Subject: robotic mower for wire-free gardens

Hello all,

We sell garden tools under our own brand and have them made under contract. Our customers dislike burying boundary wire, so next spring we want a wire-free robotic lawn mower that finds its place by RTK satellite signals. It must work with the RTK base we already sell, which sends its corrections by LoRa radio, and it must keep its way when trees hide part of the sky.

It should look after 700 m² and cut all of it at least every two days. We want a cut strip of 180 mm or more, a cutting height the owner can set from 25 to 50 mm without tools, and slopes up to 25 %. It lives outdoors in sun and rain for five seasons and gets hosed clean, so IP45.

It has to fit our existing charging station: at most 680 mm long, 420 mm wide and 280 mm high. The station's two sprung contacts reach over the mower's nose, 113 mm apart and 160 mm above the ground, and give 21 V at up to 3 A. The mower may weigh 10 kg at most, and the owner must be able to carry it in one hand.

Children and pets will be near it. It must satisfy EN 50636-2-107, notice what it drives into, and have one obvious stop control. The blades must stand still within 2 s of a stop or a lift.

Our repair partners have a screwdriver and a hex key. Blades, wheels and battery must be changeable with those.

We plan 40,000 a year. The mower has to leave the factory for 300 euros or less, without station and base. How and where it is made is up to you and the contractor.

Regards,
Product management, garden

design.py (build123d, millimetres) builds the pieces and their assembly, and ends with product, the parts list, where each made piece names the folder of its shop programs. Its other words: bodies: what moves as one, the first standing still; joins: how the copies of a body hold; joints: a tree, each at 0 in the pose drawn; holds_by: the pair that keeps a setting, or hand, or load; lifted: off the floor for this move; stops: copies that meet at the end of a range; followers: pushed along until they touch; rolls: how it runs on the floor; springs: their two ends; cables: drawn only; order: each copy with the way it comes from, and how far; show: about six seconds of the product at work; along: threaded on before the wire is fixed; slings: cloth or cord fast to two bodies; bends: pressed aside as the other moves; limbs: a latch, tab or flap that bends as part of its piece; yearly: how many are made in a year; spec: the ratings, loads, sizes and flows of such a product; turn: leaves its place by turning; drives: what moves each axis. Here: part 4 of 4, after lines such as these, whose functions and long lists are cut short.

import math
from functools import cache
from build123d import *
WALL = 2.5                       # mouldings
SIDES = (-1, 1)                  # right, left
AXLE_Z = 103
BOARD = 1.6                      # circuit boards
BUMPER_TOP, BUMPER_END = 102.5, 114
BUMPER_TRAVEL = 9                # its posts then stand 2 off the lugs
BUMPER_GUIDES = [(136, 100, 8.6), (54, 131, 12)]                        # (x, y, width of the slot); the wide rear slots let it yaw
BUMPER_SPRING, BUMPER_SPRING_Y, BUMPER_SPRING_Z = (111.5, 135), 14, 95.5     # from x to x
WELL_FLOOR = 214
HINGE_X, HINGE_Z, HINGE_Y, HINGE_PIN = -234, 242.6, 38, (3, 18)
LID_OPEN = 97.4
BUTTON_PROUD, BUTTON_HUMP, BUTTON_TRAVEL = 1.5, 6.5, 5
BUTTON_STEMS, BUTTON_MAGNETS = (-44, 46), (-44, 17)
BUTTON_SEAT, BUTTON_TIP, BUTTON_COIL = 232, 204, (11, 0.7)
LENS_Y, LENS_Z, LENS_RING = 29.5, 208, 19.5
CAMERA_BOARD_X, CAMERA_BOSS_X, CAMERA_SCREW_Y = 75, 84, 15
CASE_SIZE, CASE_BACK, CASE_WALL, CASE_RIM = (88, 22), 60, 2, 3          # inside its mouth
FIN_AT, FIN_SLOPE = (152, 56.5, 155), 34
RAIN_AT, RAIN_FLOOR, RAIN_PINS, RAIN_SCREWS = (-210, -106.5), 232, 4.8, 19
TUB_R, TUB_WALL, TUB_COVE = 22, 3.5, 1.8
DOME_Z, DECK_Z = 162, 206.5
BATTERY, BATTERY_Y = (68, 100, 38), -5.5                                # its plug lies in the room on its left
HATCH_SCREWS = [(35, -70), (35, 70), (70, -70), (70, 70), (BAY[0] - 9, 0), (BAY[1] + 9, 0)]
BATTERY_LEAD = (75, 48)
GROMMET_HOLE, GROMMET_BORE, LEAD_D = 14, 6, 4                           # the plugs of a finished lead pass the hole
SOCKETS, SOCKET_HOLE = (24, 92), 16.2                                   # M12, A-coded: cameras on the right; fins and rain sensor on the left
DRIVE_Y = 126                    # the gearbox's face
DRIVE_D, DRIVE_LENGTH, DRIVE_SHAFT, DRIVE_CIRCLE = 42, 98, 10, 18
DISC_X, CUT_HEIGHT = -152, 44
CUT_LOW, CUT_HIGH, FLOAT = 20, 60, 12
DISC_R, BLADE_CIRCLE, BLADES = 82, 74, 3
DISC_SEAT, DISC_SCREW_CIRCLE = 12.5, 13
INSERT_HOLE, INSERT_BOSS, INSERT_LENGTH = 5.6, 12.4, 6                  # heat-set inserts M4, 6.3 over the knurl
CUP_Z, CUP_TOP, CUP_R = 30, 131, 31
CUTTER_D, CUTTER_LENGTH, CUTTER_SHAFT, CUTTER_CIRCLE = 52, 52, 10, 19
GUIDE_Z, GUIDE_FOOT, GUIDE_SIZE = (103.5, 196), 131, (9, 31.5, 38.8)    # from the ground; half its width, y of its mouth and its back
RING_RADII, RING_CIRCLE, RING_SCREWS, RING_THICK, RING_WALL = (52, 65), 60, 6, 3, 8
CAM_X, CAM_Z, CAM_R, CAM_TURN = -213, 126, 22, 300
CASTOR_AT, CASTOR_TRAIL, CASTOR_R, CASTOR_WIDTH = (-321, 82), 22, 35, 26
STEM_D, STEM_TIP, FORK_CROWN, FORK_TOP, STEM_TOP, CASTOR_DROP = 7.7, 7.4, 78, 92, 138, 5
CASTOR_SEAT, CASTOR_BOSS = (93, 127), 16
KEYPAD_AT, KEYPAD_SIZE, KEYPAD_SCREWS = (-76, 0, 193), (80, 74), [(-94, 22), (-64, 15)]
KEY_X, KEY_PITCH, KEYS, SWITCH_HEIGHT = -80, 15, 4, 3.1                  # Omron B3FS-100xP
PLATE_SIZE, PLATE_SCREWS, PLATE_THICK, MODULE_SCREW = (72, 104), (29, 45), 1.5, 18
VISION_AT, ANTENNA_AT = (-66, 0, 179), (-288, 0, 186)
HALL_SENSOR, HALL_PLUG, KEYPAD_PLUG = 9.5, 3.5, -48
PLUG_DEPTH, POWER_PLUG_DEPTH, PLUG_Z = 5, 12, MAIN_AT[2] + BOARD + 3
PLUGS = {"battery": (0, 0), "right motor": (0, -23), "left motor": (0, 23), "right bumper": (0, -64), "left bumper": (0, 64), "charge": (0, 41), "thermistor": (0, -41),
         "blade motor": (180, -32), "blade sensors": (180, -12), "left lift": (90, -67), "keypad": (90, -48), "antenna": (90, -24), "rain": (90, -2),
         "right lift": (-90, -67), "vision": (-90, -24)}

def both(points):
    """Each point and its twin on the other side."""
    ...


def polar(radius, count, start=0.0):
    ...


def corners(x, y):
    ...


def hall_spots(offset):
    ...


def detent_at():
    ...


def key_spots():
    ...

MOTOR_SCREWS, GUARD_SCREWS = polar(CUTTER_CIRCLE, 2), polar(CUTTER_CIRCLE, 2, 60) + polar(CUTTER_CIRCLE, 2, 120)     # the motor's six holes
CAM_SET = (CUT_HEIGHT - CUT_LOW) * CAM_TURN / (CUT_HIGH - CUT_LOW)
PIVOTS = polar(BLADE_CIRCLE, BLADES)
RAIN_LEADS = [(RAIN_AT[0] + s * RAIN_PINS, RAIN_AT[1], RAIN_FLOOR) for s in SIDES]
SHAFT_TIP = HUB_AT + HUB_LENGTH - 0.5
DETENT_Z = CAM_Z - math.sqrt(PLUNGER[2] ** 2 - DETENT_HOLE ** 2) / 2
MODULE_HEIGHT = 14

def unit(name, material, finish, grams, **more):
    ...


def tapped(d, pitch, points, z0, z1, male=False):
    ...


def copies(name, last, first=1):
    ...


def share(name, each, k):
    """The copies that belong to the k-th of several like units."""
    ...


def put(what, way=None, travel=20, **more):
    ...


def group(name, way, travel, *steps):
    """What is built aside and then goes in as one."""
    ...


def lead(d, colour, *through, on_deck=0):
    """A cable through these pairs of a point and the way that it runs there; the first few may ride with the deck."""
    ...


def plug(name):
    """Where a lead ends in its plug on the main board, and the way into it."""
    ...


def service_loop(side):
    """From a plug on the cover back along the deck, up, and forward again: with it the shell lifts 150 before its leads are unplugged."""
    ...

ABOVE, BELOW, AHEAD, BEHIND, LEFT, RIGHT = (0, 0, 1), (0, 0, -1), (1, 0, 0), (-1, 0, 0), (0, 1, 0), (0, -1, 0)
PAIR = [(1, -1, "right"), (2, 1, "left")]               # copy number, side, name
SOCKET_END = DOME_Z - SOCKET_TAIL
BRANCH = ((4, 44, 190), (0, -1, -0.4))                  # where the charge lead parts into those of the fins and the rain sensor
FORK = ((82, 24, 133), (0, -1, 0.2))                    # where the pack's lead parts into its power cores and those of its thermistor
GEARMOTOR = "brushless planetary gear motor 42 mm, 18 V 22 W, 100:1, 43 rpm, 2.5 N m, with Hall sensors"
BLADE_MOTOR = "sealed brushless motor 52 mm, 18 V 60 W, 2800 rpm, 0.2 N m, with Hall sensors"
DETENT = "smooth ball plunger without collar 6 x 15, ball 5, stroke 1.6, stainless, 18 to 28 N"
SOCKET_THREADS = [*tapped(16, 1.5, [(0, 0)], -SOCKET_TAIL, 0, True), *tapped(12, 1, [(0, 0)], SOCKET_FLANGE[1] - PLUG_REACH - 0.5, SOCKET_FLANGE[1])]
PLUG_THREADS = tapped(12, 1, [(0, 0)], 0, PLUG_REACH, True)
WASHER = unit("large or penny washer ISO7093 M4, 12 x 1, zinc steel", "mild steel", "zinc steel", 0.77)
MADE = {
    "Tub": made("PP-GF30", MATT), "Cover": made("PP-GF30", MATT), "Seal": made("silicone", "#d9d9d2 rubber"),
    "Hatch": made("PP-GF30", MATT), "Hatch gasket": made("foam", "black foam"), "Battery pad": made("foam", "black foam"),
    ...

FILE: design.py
STANDARD = {
    "TAPPING 2.9x9.5": ["Main board screw", "Hall screw", "Keypad screw", "Plate screw", "Fin screw", "Rain screw", "Hinge screw"], "TAPPING 2.9x19": ["Camera screw"],
    "TAPPING 3.5x13": ["Cover screw", "Hatch screw", "Mount screw", "Dial screw", "Skirt screw", "Guide screw", "Ring screw", "Panel screw", "Button screw", "Pod screw"],
    "TAPPING 3.5x19": ["Bumper screw"], "TAPPING 4.2x13": ["Shell screw"], "TAPPING 4.2x16": ["Grip screw"],
    "ISO7045 M3x6": ["Antenna screw"], "ISO7045 M3x8": ["Vision screw"], "ISO7045 M4x8": ["Hub screw", "Wheel screw", "Motor screw", "Disc hub screw", "Disc screw"], "ISO7045 M4x12": ["Guard screw"],
    "ISO4762 M4x10": ["Gearmotor screw"], "ISO7089 M4": ["Button washer"], "NYLON M3": ["Sealing washer"], "DIN6799 6": ["Stem clip"], "DIN6799 5": ["Axle clip"],
    "BEARING 6900-2RS": ["Drive bearing outer", "Drive bearing inner"], "BEARING 696-2RS": ["Castor bearing outer", "Castor bearing inner"],
    "ORING 44x2": ["Drive O-ring"], "ORING 52x2": ["Motor O-ring"], "ORING 12x2": ["Cam O-ring"], "ORING 12x1.5": ["Vent O-ring"],
    "MAGNET 5x2": ["Lift magnet", "Lid magnet", "Rest magnet"], "MAGNET 5x3": ["Button magnet"], "MAGNET 10x5": ["Bumper magnet"]}
FLAKE_COATED = ["Axle clip", "Stem clip", "Gearmotor screw"]            # hardened steel outside the seals
UNITS = {
    "Gearmotor": unit(GEARMOTOR, "steel", "zinc steel", 520, threads=tapped(4, 0.7, polar(DRIVE_CIRCLE, 4, 45), 0, -8)),
    "Drive shaft": unit(GEARMOTOR, "hardened steel", "steel", 27, threads=tapped(4, 0.7, [(0, 0)], SHAFT_TIP, SHAFT_TIP - 10)),
    "Blade motor": unit(BLADE_MOTOR, "steel", "blackened steel", 440, threads=tapped(4, 0.7, GUARD_SCREWS + MOTOR_SCREWS, CUP_Z + 3, CUP_Z + 10)),
    "Blade shaft": unit(BLADE_MOTOR, "hardened steel", "steel", 33, threads=tapped(4, 0.7, [(0, 0)], DISC_SEAT - 2, DISC_SEAT + 8)),
    "Battery": unit("lithium-ion battery pack 18 V 5 Ah 20 A, ten 18650 power cells, with protection board, fuse, thermistor and inline plug", "lithium-ion cells", "black plastic", 540),
    "Vision module": unit("embedded vision computer module 5 V 5 W with Wi-Fi and Bluetooth, in its aluminium case", "aluminium", "black anodised aluminium", 90,
                          threads=tapped(3, 0.5, corners(MODULE_SCREW, MODULE_SCREW), 0, 6)),
    "Antenna": unit("RTK GNSS receiver with patch antenna and LoRa radio, 5 V 1 W", "ceramic", "light grey plastic", 95, threads=tapped(3, 0.5, corners(MODULE_SCREW, MODULE_SCREW), 0, 6)),
    "Camera": unit("camera module 2 MP 3.3 V with M12 x 0.5 lens", "glass", "black plastic", 6),
    "Shaft seal": unit("rotary shaft seal 10 x 22 x 7, type AS, nbr", "rubber", "black rubber", 4.6),
    "Grommet": unit("sealing grommet EPDM for a 14 mm hole and a 6 mm cable", "rubber", "black rubber", 1.5),
    "Camera socket": unit("M12 panel socket with flying leads, A-coded, 8 pins, 30 V 2 A, IP67", "brass, nickel plated", "nickel", 21, threads=SOCKET_THREADS),
    "Charge socket": unit("M12 panel socket with flying leads, A-coded, 4 pins, 250 V 4 A, IP67", "brass, nickel plated", "nickel", 21, threads=SOCKET_THREADS),
    "Socket nut": unit("panel nut M16 x 1.5, 19 across flats", "brass, nickel plated", "nickel", 2.8, threads=tapped(16, 1.5, [(0, 0)], 0, -3)),
    "Camera plug": unit("moulded cable plug M12 A, 8 pins, angled, IP67", "TPU", "black plastic", 12, threads=PLUG_THREADS),
    "Charge plug": unit("moulded cable plug M12 A, 4 pins, angled, IP67", "TPU", "black plastic", 12, threads=PLUG_THREADS),
    # The knurl melts into the hole's wall and is not drawn
    "Insert": unit("knurled brass heat-set insert M4 x 6, for a 5.6 mm hole", "brass", "brass", 0.7, threads=tapped(4, 0.7, [(0, 0)], 0, -INSERT_LENGTH)),
    "Stem cap": unit("round end cap EPDM for a 16 mm tube, inside 15.5 x 17.5", "rubber", "black rubber", 1.6),
    "Bonded seal": unit("bonded seal M4, 4.1 x 7 x 1, nitrile", "steel", "zinc steel", 0.15),
    "Hinge pin": unit("grooved pin ISO 8742 3 x 18, centre grooves, stainless", "stainless steel", "stainless steel", 1),
    "Vent": unit("snap-in membrane vent plug for a 12 mm hole, IP67", "PA6", "black plastic", 1.2),
    "Bush": unit("flanged plain bush 8 x 10 x 10, flange 15, plastic", "filled pa6 with solid lubricant", "dark grey plastic", 0.55),
    "Castor shim": unit("shim ring 6 x 8 x 1, stainless", "stainless steel", "stainless steel", 0.17),
    "Detent body": unit(DETENT, "stainless steel", "stainless steel", 1.3), "Detent ball": unit(DETENT, "hardened steel", "hardened steel", 0.5),
    "Hub washer": WASHER, "Disc hub washer": WASHER}


def drive_steps(k, side):
    """The bearings are pressed into the mount by their outer rings while it lies on the anvil. It then slides over the shaft, so no force reaches the gearbox. The seal comes last."""
    out, back = (0, side, 0), (0, -side, 0)
    first, second = ([f"Drive bearing {race}-{n}" for race in ("outer", "inner")] for n in (2 * k, 2 * k - 1))
    return [*group(f"drive {k}", out, 110, put([f"Gearmotor-{k}", f"Drive shaft-{k}"]),
                   *group(f"mount {k}", out, 45, put(f"Drive mount-{k}"), put(first, back), put(second, back), put(f"Drive O-ring-{k}", back)),
                   put(share("Bonded seal", 4, k), out), put(share("Gearmotor screw", 4, k), out), put(f"Shaft seal-{k}", out, 30)),
            put(share("Mount screw", 4, k), out)]


def wheel_steps(k, side):
    out = (0, side, 0)
    return [put(f"Wheel hub-{k}", out, 50), put(f"Hub washer-{k}", out), put(f"Hub screw-{k}", out),
            *group(f"wheel {k}", out, 60, put(f"Wheel-{k}"), put(f"Tread-{k}", out, 40)), put(share("Wheel screw", 3, k), out, 30), put(f"Wheel cover-{k}", out)]


def castor_steps(k):
    left, right = ([f"Castor bearing {race}-{n}" for race in ("outer", "inner")] for n in (2 * k - 1, 2 * k))
    return [*group(f"castor {k}", BELOW, 60, put(f"Castor stem-{k}"), put(f"Castor fork-{k}", ABOVE, 115), put(f"Lift magnet-{k}", ABOVE),
                   *group(f"castor wheel {k}", BELOW, 50, put(f"Castor wheel-{k}"), put(left, LEFT), put(right, RIGHT),
                          put(f"Castor shim-{2 * k - 1}", LEFT), put(f"Castor shim-{2 * k}", RIGHT)), put(f"Castor axle-{k}", RIGHT, 50), put(f"Axle clip-{k}", BEHIND, 12)),
            put(f"Stem clip-{k}", BEHIND, 12), put(f"Stem cap-{k}", ABOVE, 30)]


# Tread, fin, fork and rain holder are moulded round their inserts
ORDER = [
    put("Tub-1"), put(["Bush-1", "Bush-3"], BELOW), put(["Bush-2", "Bush-4"], ABOVE), put("Grommet-1", ABOVE), put(["Detent body-1", "Detent ball-1"], ABOVE),
    *drive_steps(1, -1), *drive_steps(2, 1),
    put("Height cam-1", ABOVE, 30), put(copies("Cup guide", 2), ABOVE, 60), put(copies("Guide screw", 6), ABOVE, 70),
    put("Boot-1", BELOW, 50), put("Boot ring-1", BELOW, 60), put(copies("Ring screw", RING_SCREWS), BELOW, 30),
    put("Motor cup-1", ABOVE, 130), put("Motor O-ring-1", ABOVE, 130), put(["Blade motor-1", "Blade shaft-1"], ABOVE, 155), put(copies("Motor screw", 2), BELOW, 30),
    put("Skirt-1", BELOW, 110), put(copies("Skirt screw", 6), BELOW, 70), *castor_steps(1), *castor_steps(2),
    put(copies("Hall board", 4), ABOVE, 70), put(copies("Hall screw", 4), ABOVE, 70), put("Main board-1", ABOVE), put(copies("Main board screw", 4), ABOVE), put("Seal-1", ABOVE),
    *group("cover", ABOVE, 90, put("Cover-1"), put(["Camera socket-1", "Charge socket-1"], ABOVE), put(copies("Socket nut", 2), BELOW),
           put("Vent O-ring-1", ABOVE), put("Vent-1", ABOVE), put("Display window-1", ABOVE), put("Keymat-1", BELOW, 80),
           put("Keypad board-1", BELOW, 70), put(copies("Keypad screw", 4), BELOW, 70),
           *group("vision", BELOW, 60, put("Heat sink-1"), put("Vision module-1", BELOW), put(copies("Vision screw", 4), ABOVE)),
           *group("antenna", BELOW, 70, put("Ground plate-1"), put("Antenna-1", ABOVE), put(copies("Antenna screw", 4), BELOW)), put(copies("Plate screw", 8), BELOW, 60)),
    put(copies("Cover screw", 14), ABOVE), put("Cam O-ring-1", ABOVE), put("Dial-1", ABOVE), put("Dial screw-1", ABOVE),
    put("Tail grip-1", BEHIND, 40), put(copies("Grip screw", 2), BELOW, 50),
    put(["Camera plug-1", "Charge plug-1"], ABOVE),      # the shell's two leads are plugged in while it hangs 150 over the chassis
    *group("shell", ABOVE, 150, put("Shell-1"), put("Tail trim-1", BEHIND),
           *[step for k in (1, 2) for step in group(f"fin {k}", ABOVE, 30, put(f"Fin contact-{k}"), put(f"Fin-{k}", ABOVE, 30))], put(copies("Fin screw", 4), BELOW, 50),
           *group("rain sensor", BELOW, 130, put("Rain holder-1"), put(copies("Rain pin", 2), ABOVE)), put(copies("Rain screw", 2), BELOW, 130),
           *group("panel", ABOVE, 50, put("Top panel-1"), put(copies("Rest magnet", 2), ABOVE),
                  *group("lid", ABOVE, 40, put("Lid-1"), put(copies("Lid magnet", 2), BELOW), put(copies("Hinge post", 2), BELOW), *[put(f"Hinge pin-{k}", (0, -s, 0)) for k, s, _ in PAIR]),
                  put(copies("Hinge screw", 2), BELOW),
                  put(copies("Button spring", 2), ABOVE, 30), *group("button", ABOVE, 50, put("Stop button-1"), put(copies("Button magnet", 2), BELOW)),
                  put(copies("Button washer", 2), BELOW), put(copies("Button screw", 2), BELOW),
                  *group("pod", ABOVE, 50, put("Pod cap-1"), put("Pod plate-1", ABOVE),
                         *group("eyes", BELOW, 60, put("Pod face-1"), put("Camera window-1", AHEAD, 40), put(copies("Lens ring", 2), AHEAD, 40), put("Camera bar-1", BEHIND, 40),
                                *group("cameras", BEHIND, 50, put("Camera board-1"), put(copies("Camera", 2), AHEAD)),
                                *group("case", BEHIND, 50, put("Camera case-1"), put("Camera gasket-1", AHEAD), put("Grommet-2", BEHIND)),
                                put(copies("Sealing washer", 2), BEHIND, 40), put(copies("Camera screw", 2), BEHIND, 40))),
                  put(copies("Pod screw", 2), BELOW)),
           put(copies("Panel screw", 8), BELOW, 130)),
    put(copies("Shell screw", 6), BELOW, 150),
    put(copies("Bumper spring", 2), AHEAD, 20), put(copies("Bumper buffer", 2), AHEAD, 20), *group("bumper", AHEAD, 150, put("Bumper-1"), put(copies("Bumper magnet", 2), BELOW, 35)),
    put(copies("Bumper bush", 4), BELOW, 50), put(copies("Bumper screw", 4), BELOW, 60),
    *wheel_steps(1, -1), *wheel_steps(2, 1),
    put("Guard-1", BELOW, 40), put(copies("Guard screw", 4), BELOW, 30), put("Disc hub-1", BELOW, 30), put("Disc hub washer-1", BELOW), put("Disc hub screw-1", BELOW),
    *group("disc", BELOW, 30, put("Disc-1"), put(copies("Insert", BLADES), BELOW), put(copies("Blade", BLADES), BELOW), put(copies("Blade screw", BLADES), BELOW)),
    put(copies("Disc screw", 3), BELOW), *group("battery", BELOW, 50, put("Battery-1"), put(copies("Battery pad", 2), ABOVE)),
    *group("hatch", BELOW, 20, put("Hatch-1"), put("Hatch gasket-1", ABOVE)), put(copies("Hatch screw", len(HATCH_SCREWS)), BELOW)]

product = {
    "name": "Wire-free RTK robotic lawn mower",
    "yearly": 40000,
    "pieces": {**{name: {"folder": name.lower().replace(" ", "_"), **piece} for name, piece in MADE.items()},
               **{name: {"bought": size, **({"finish": "zinc flake"} if name in FLAKE_COATED else {})} for size, names in STANDARD.items() for name in names}, **UNITS},
    "bodies": {
        "chassis": ["Tub-1"],
        **{f"{side} wheel": [*[f"{name}-{k}" for name in ("Drive shaft", "Wheel hub", "Hub washer", "Hub screw", "Wheel", "Tread", "Wheel cover")],
                             *share("Drive bearing inner", 2, k), *share("Wheel screw", 3, k)] for k, _, side in PAIR},
        "cam": ["Height cam-1", "Dial-1", "Dial screw-1"],
        "detent": ["Detent ball-1"],
        "deck": ["Motor cup-1", "Motor O-ring-1", "Blade motor-1", "Guard-1", *copies("Motor screw", 2), *copies("Guard screw", 4)],
        "disc": ["Blade shaft-1", "Disc hub-1", "Disc hub washer-1", "Disc hub screw-1", "Disc-1", *copies("Disc screw", 3), *copies("Insert", BLADES), *copies("Blade screw", BLADES)],
        **{f"blade {k}": [f"Blade-{k}"] for k in range(1, BLADES + 1)},
        **{f"{side} castor": [*[f"{name}-{k}" for name in ("Castor fork", "Castor stem", "Stem clip", "Lift magnet", "Castor axle", "Axle clip")], *share("Castor bearing inner", 2, k),
                              *share("Castor shim", 2, k)] for k, _, side in PAIR},
        **{f"{side} castor wheel": [f"Castor wheel-{k}", *share("Castor bearing outer", 2, k)] for k, _, side in PAIR},
        "lid": ["Lid-1", *copies("Lid magnet", 2)],
        "button": ["Stop button-1", *copies("Button magnet", 2), *copies("Button washer", 2), *copies("Button screw", 2)],
        "bumper": ["Bumper-1", *copies("Bumper magnet", 2)]},
    "joins": [
        ["Tail trim-1", "Shell-1", "glue"], ["Pod plate-1", "Pod cap-1", "glue"], ["Pod face-1", "Pod cap-1", "glue"], ["Camera window-1", "Pod face-1", "glue"],
        ["Camera gasket-1", "Camera case-1", "glue"],                            # self-adhesive
        ["Display window-1", "Cover-1", "weld"],                                 # by laser, through its clear flange
        ["Vent-1", "Cover-1", "snap"], *[[copy, "Tub-1", "press"] for copy in copies("Bush", 4)],
        *[[copy, "Disc-1", "press"] for copy in copies("Insert", BLADES)],      # knurled, and melted in hot
        *[join for k in (1, 2) for join in (
            [f"Lens ring-{k}", "Camera window-1", "glue"], [f"Camera-{k}", "Camera board-1", "solder"], [f"Fin-{k}", f"Fin contact-{k}", "overmould"], ["Rain holder-1", f"Rain pin-{k}", "overmould"],
            [f"Tread-{k}", f"Wheel-{k}", "overmould"], [f"Wheel cover-{k}", f"Wheel-{k}", "snap"], [f"Shaft seal-{k}", f"Drive mount-{k}", "press"],
            [f"Button magnet-{k}", "Stop button-1", "glue"], [f"Bumper magnet-{k}", "Bumper-1", "glue"], [f"Lift magnet-{k}", f"Castor stem-{k}", "glue"],
            [f"Lid magnet-{k}", "Lid-1", "glue"], [f"Rest magnet-{k}", "Top panel-1", "glue"], [f"Hinge pin-{k}", f"Hinge post-{k}", "press"],
            [f"Castor fork-{k}", f"Castor stem-{k}", "overmould"], [f"Stem cap-{k}", "Tub-1", "press"], [f"Bumper buffer-{k}", "Tub-1", "press"], [f"Battery pad-{k}", "Battery-1", "glue"],
            *[[copy, f"Drive mount-{k}", "press"] for copy in share("Drive bearing outer", 2, k)],
            *[[copy, f"Drive shaft-{k}", "glue"] for copy in share("Drive bearing inner", 2, k)],      # anaerobic retaining compound, medium strength
            *[[copy, f"Castor wheel-{k}", "press"] for copy in share("Castor bearing outer", 2, k)])]],
    "joints": [
        *[{"name": f"{side} wheel", "type": "hinge", "on": "chassis", "moves": f"{side} wheel", "at": [0, s * DRIVE_Y, AXLE_Z], "axis": LEFT} for _, s, side in PAIR],
        {"name": "height dial", "type": "hinge", "on": "chassis", "moves": "cam", "at": [CAM_X, 0, CAM_Z], "axis": ABOVE, "range": [CAM_SET - CAM_TURN, CAM_SET],
         "holds_by": ["Detent ball-1", "Height cam-1"]},
        {"name": "detent", "type": "slide", "on": "chassis", "moves": "detent", "at": [*detent_at(), DETENT_Z], "axis": BELOW, "range": [0, 1.2]},
        {"name": "deck", "type": "slide", "on": "chassis", "moves": "deck", "at": [DISC_X, 0, sum(GUIDE_Z) / 2], "axis": ABOVE, "range": [CUT_LOW - CUT_HEIGHT, CUT_HIGH + FLOAT - CUT_HEIGHT]},
        {"name": "disc", "type": "hinge", "on": "deck", "moves": "disc", "at": [DISC_X, 0, CUT_HEIGHT + CUP_Z], "axis": ABOVE},
        *[{"name": f"blade {k}", "type": "hinge", "on": "disc", "moves": f"blade {k}", "at": [DISC_X + x, y, CUT_HEIGHT], "axis": ABOVE} for k, (x, y) in enumerate(PIVOTS, 1)],
        *[{"name": f"{side} castor", "type": "turn-slide", "on": "chassis", "moves": f"{side} castor", "at": [CASTOR_AT[0], s * CASTOR_AT[1], CASTOR_SEAT[0]], "axis": BELOW,
           "range": {"slide": [0, CASTOR_DROP], "turn": [-180, 180]}, "lifted": True} for _, s, side in PAIR],
        *[{"name": f"{side} castor wheel", "type": "hinge", "on": f"{side} castor", "moves": f"{side} castor wheel", "at": [CASTOR_AT[0] - CASTOR_TRAIL, s * CASTOR_AT[1], CASTOR_R],
           "axis": LEFT} for _, s, side in PAIR],
        {"name": "lid", "type": "hinge", "on": "chassis", "moves": "lid", "at": [HINGE_X, 0, HINGE_Z], "axis": RIGHT, "range": [0, LID_OPEN], "holds_by": "hand"},
        {"name": "stop button", "type": "slide", "on": "chassis", "moves": "button", "at": [BUTTON_STEMS[0], 0, WELL_FLOOR], "axis": BELOW, "range": [0, BUTTON_TRAVEL]},
        # The bumper's slots also let it yaw when it is struck at one corner
        {"name": "bumper", "type": "slide", "on": "chassis", "moves": "bumper", "at": [BUMPER_GUIDES[0][0], 0, BUMPER_TOP], "axis": BEHIND, "range": [0, BUMPER_TRAVEL]}],
    "stops": [{"joint": "height dial", "at": CAM_SET, "between": ["Height cam-1", "Tub-1"]}, {"joint": "height dial", "at": CAM_SET - CAM_TURN, "between": ["Height cam-1", "Tub-1"]},
              {"joint": "lid", "at": 0, "between": ["Lid-1", "Top panel-1"]}, {"joint": "lid", "at": LID_OPEN, "between": ["Lid-1", "Hinge post-1"]},
              {"joint": "stop button", "at": BUTTON_TRAVEL, "between": ["Stop button-1", "Top panel-1"]},
              {"joint": "bumper", "at": BUMPER_TRAVEL, "between": ["Bumper-1", "Tub-1"]}],
    "followers": [{"joint": "deck", "between": ["Motor cup-1", "Height cam-1"], "toward": -1}, {"joint": "detent", "between": ["Detent ball-1", "Height cam-1"], "toward": -1}],
    # Each key sinks straight on its web
    "limbs": [{"name": f"key {k}", "of": "Keymat-1", "box": [[-7, y - 6, SWITCH_HEIGHT], [7, y + 6, 22]], "at": [x - 7, y, DECK_Z - TUB_WALL - 1.3], "axis": LEFT, "range": [0, 8.5]}
              for k, (x, y) in enumerate(key_spots(), 1)],
    "slings": [["Boot-1", "chassis", "deck"]],          # a rubber bellows, 71 long unfolded, of which the lowest cut takes 61
    "bends": [[copy, "Bumper-1"] for copy in copies("Bumper buffer", 2)],
    "springs": [*[{"copy": f"Button spring-{k}", "from": ["chassis", [x, y, WELL_FLOOR + WALL]], "to": ["button", [x, y, BUTTON_SEAT]]} for k, (x, y) in enumerate(both([BUTTON_MAGNETS]), 1)],
                *[{"copy": f"Bumper spring-{k}", "from": ["chassis", [BUMPER_SPRING[0], s * BUMPER_SPRING_Y, BUMPER_SPRING_Z]], "to": ["bumper", [BUMPER_SPRING[1], s * BUMPER_SPRING_Y, BUMPER_SPRING_Z]]}
                  for k, s, _ in PAIR]],
    # 43 rpm gives 0.46 m/s; a 30 % slope asks 1.9 N m of each wheel. The blades' tips run at 29 m/s.
    "drives": [*[{"joint": f"{side} wheel", "by": [f"Gearmotor-{k}", f"Drive shaft-{k}"], "rated": 2.5, "peak": 6, "speed": 258} for k, _, side in PAIR],
               {"joint": "disc", "by": ["Blade motor-1", "Blade shaft-1"], "rated": 0.2, "peak": 0.4, "speed": 16800}],
    "rolls": {"along": AHEAD, "wheels": [*[[f"{side} wheel", f"Tread-{k}"] for k, _, side in PAIR], *[[f"{side} castor wheel", f"Castor wheel-{k}"] for k, _, side in PAIR]]},
    # Rails: the pack gives 18 V (15 to 21) and 20 A, through an XT30 plug, a 20 A fuse and the main switch. The load is 7 A rated and 14.5 A with all three drives at their peak.
    #   A step-down converter makes 5 V, 2 A for vision module, receiver and motor Hall sensors; a regulator makes 3.3 V, 0.3 A for the rest.
    # Main switch: two transistors behind the fuse. The power key turns them on and the controller holds them; a long press on the key turns all rails off.
    # Charging: the dock gives 21 V, 3 A at constant current, then voltage. From the fins it passes a 4 A fuse, a monitor of voltage and current, a switch and a diode to the 18 V rail.
    #   The controller opens that switch when the pack is full, or when its thermistor reads under 0 or over 45 C.
    # Wheel motors: three transistor half bridges each, 1.3 A rated, 3 A peak; phases and Hall sensors share an eight-core lead. Shorted windings brake them.
    # Blade motor: three half bridges, 4 A rated, 8 A peak; a three-core lead for its phases and a five-core lead for its Hall sensors, each with a loop for the deck's travel.
    #   Each motor's current is read at 133 mV an ampere, and the controller limits it to the peak.
    # Stop button: its two magnets raise the field at two Hall sensors on the keypad board from 11 to 45 mT. Outside 5 to 22 mT, as also with a magnet lost or turned over
    #   or the shell lifted, a channel's own comparators clear its own latch, which only the start key sets again. One line runs high and the other low, so a broken core stops it too.
    #   Either line takes the 18 V enable from all nine gate drivers at once, past the controller; the bridges then short the windings.
    # Bumper and lift: four Hall boards on three-core leads. Rain: two pins on an analogue input. Tilt: the inertial unit on the main board.
    # Cameras and lamp: one lead through the camera socket to the vision module, which has a supply and serial lead from the main board, as the receiver has.
    # The plugs at the boards, the pack's inline plug and the push-on receptacles at fins and rain pins are not drawn
    "cables": [
        # The pack's lead hangs in a loop beside it, so that the pack comes clear of its bay before it is unplugged.
        lead(GROMMET_BORE, "red", ((33, BATTERY_Y + BATTERY[1] / 2 + 3, 95), BELOW), ((33, 48, 87), (0, 0.1, -1)), ((54, 51, 66), AHEAD), ((*BATTERY_LEAD, 87), ABOVE),
             ((*BATTERY_LEAD, 97), ABOVE), ((*BATTERY_LEAD, 109), ABOVE), FORK),
        lead(5, "red", FORK, ((60, 0, PLUG_Z), BEHIND), plug("battery")),
        lead(2, "white", FORK, ((82, -22, PLUG_Z), RIGHT), ((62, PLUGS["thermistor"][1], PLUG_Z), BEHIND), plug("thermistor")),
        *[lead(LEAD_D, "black", ((0, s * (DRIVE_Y - DRIVE_LENGTH), AXLE_Z), (0, -s, 0)), ((15, s * 13, 108), (1, 0, 0.2)), ((55, s * 10, 109), (1, 0, 0)), ((69, s * 17, 122), (0, s * 0.6, 1)),
               ((55, s * 23, PLUG_Z), BEHIND), plug(f"{side} motor")) for _, s, side in PAIR],
        *[lead(d, "black", ((DISC_X + 6, y, CUT_HEIGHT + CUP_Z + 3 + CUTTER_LENGTH), ABOVE), ((DISC_X + 4, y, 148), ABOVE), ((-128, y, 191), AHEAD), ((-110, 0.4 * end + y, 172), (0, end / 50, -1)),
               ((-106, 0.9 * end, 149), (0.4, end / 90, -1)), ((-90, end, PLUG_Z), AHEAD), plug(name), on_deck=2)
          for name, d, y in (("blade motor", LEAD_D, -2.5), ("blade sensors", 3, 2.5)) for end in [PLUGS[name][1]]],
        *[lead(LEAD_D, "grey", ((x, y, z + BOARD + 4), ABOVE), ((x - 4, y - s * 2, 112), (-0.3, 0, 1)), plug(f"{side} bumper")) for (x, y, z), (_, s, side) in zip(hall_spots(HALL_PLUG)[:2], PAIR)],
        *[lead(LEAD_D, "grey", ((x, y, z + BOARD + 1), ABOVE), ((x + 12, y, 156.3), AHEAD), ((-240, s * 95, PLUG_Z), AHEAD), ((-82, s * 97, PLUG_Z), AHEAD), ((-67, s * 82, PLUG_Z), (0, -s, 0)),
               plug(f"{side} lift")) for (x, y, z), (_, s, side) in zip(hall_spots(HALL_PLUG)[2:], PAIR)],
        lead(LEAD_D, "grey", ((KEYPAD_PLUG, KEYPAD_SIZE[1] / 2, KEYPAD_AT[2] + BOARD + 2), LEFT), ((-48, 57, 180), BELOW), ((-50, 57, 166), (-0.3, 0, -1)), ((-62, 71, 152), (-0.5, 1, 0)),
             ((-72, 89, 155), LEFT), ((-60, 105, 145), (1, 0, -0.9)), ((-48, 89, PLUG_Z), RIGHT), plug("keypad")),
        lead(3, "black", ((ANTENNA_AT[0] + 28, 15, ANTENNA_AT[2] + 8), AHEAD), ((-220, 42, 190), (1, 0.4, -0.3)), ((-152, 58, 168), (1, 0, -0.5)), ((-116, 70, 150), (1, 0.9, -0.3)),
             ((-80, 105, 138), (1, 0.4, -0.2)), ((-42, 109, PLUG_Z), AHEAD), ((-24, 91, PLUG_Z), RIGHT), plug("antenna")),
        lead(LEAD_D, "grey", ((VISION_AT[0] + 15, -30, VISION_AT[2] - 7), RIGHT), ((-51, -62, 155), (0, -1, -0.6)), ((-54, -85, 150), (0, -1, -0.2)), ((-39, -101, 142), (1, 0, -0.4)), ((-24, -85, PLUG_Z), LEFT), plug("vision")),
        # from the sockets inward; the leads to the main board are plugged in while the cover hangs 70 over the tub
        lead(LEAD_D, "black", ((SOCKETS[0], -SOCKETS[1], SOCKET_END), BELOW), ((10, -90, 134), (-1, 0.3, 0)), ((-8, -72, 148), (-0.4, 1, 0.3)), ((-40, -14, 150), (-0.4, 1, 0)),
             ((VISION_AT[0] + 20, 0, VISION_AT[2] - MODULE_HEIGHT), ABOVE)),
        lead(LEAD_D, "red", ((SOCKETS[0] + 2, SOCKETS[1], SOCKET_END), BELOW), ((40, 92, 134), AHEAD), ((72, 60, 141), RIGHT), ((55, PLUGS["charge"][1], PLUG_Z), BEHIND), plug("charge")),
        lead(2.5, "white", ((SOCKETS[0] - 2, SOCKETS[1], SOCKET_END), BELOW), ((23, 95, 131), (0.2, 0.3, -1)), ((37, 101, 117), (1, 0.3, 0)), ((49, 105, 128), (0, 0.2, 1)), ((37, 106, 139), BEHIND),
             ((12, 102, 137), (-1, -0.4, 0)), ((PLUGS["rain"][1], 82, PLUG_Z), RIGHT), plug("rain")),
        # from the plugs to the shell
        lead(GROMMET_BORE, "black", *service_loop(-1), ((4, -46, 201), LEFT), ((8, -20, 201), (0.4, 1, 0)), ((34, 0, 205), (1, 0, 0.2)), ((CASE_BACK - 4, 0, LENS_Z), AHEAD),
             ((CAMERA_BOARD_X - 4, 0, LENS_Z), AHEAD)),
        lead(5, "black", *service_loop(1), BRANCH),
        *[lead(2.5, colour, BRANCH, ((36, 10 + s * 3, 172), AHEAD), ((100, s * 24, 169), (1, s * 0.3, -0.2)), ((138, s * 36, 145), (1, 0, -0.8)), ((FIN_AT[0], s * (FIN_AT[1] - 1), FIN_AT[2] - 21), (0, s, 0)))
          for s, colour in zip(SIDES, ("black", "red"))],
        lead(3, "grey", BRANCH, ((-6, -10, 165), RIGHT), ((-6, -52, 165), RIGHT), ((-40, -80, 165), BEHIND), ((-180, -96, 172), (-1, -0.2, 0.1)), ((*RAIN_AT, RAIN_FLOOR - 27), ABOVE)),
        *[lead(1.6, "white", ((x, y, z - 9), BELOW), ((RAIN_AT[0] + s * 0.8, y, z - 27), BELOW)) for s, (x, y, z) in zip(SIDES, RAIN_LEADS)]],     # the two cores of the rain lead
    "order": ORDER,
    "show": [{"move": {"lid": 90}, "seconds": 0.7}, {"move": {"height dial": -120}, "seconds": 0.6}, {"move": {"height dial": 60}, "seconds": 0.6}, {"move": {"lid": 0}, "seconds": 0.6},
             {"move": {"disc": -720}, "seconds": 0.6}, {"move": {"roll": 650, "disc": -5040}, "seconds": 2.4, "steady": True},
             {"move": {"bumper": BUMPER_TRAVEL}, "seconds": 0.2}, {"move": {"roll": 500, "bumper": 0, "disc": -5760, **{f"{side} castor.turn": s * 150 for _, s, side in PAIR}}, "seconds": 0.7},
             {"move": {"stop button": BUTTON_TRAVEL}, "seconds": 0.3}, {"move": {"stop button": 0}, "seconds": 0.3}],
    "spec": {"size": [609, 380, 250], "grams": 8900, "volts": 18, "ip": 45},
}
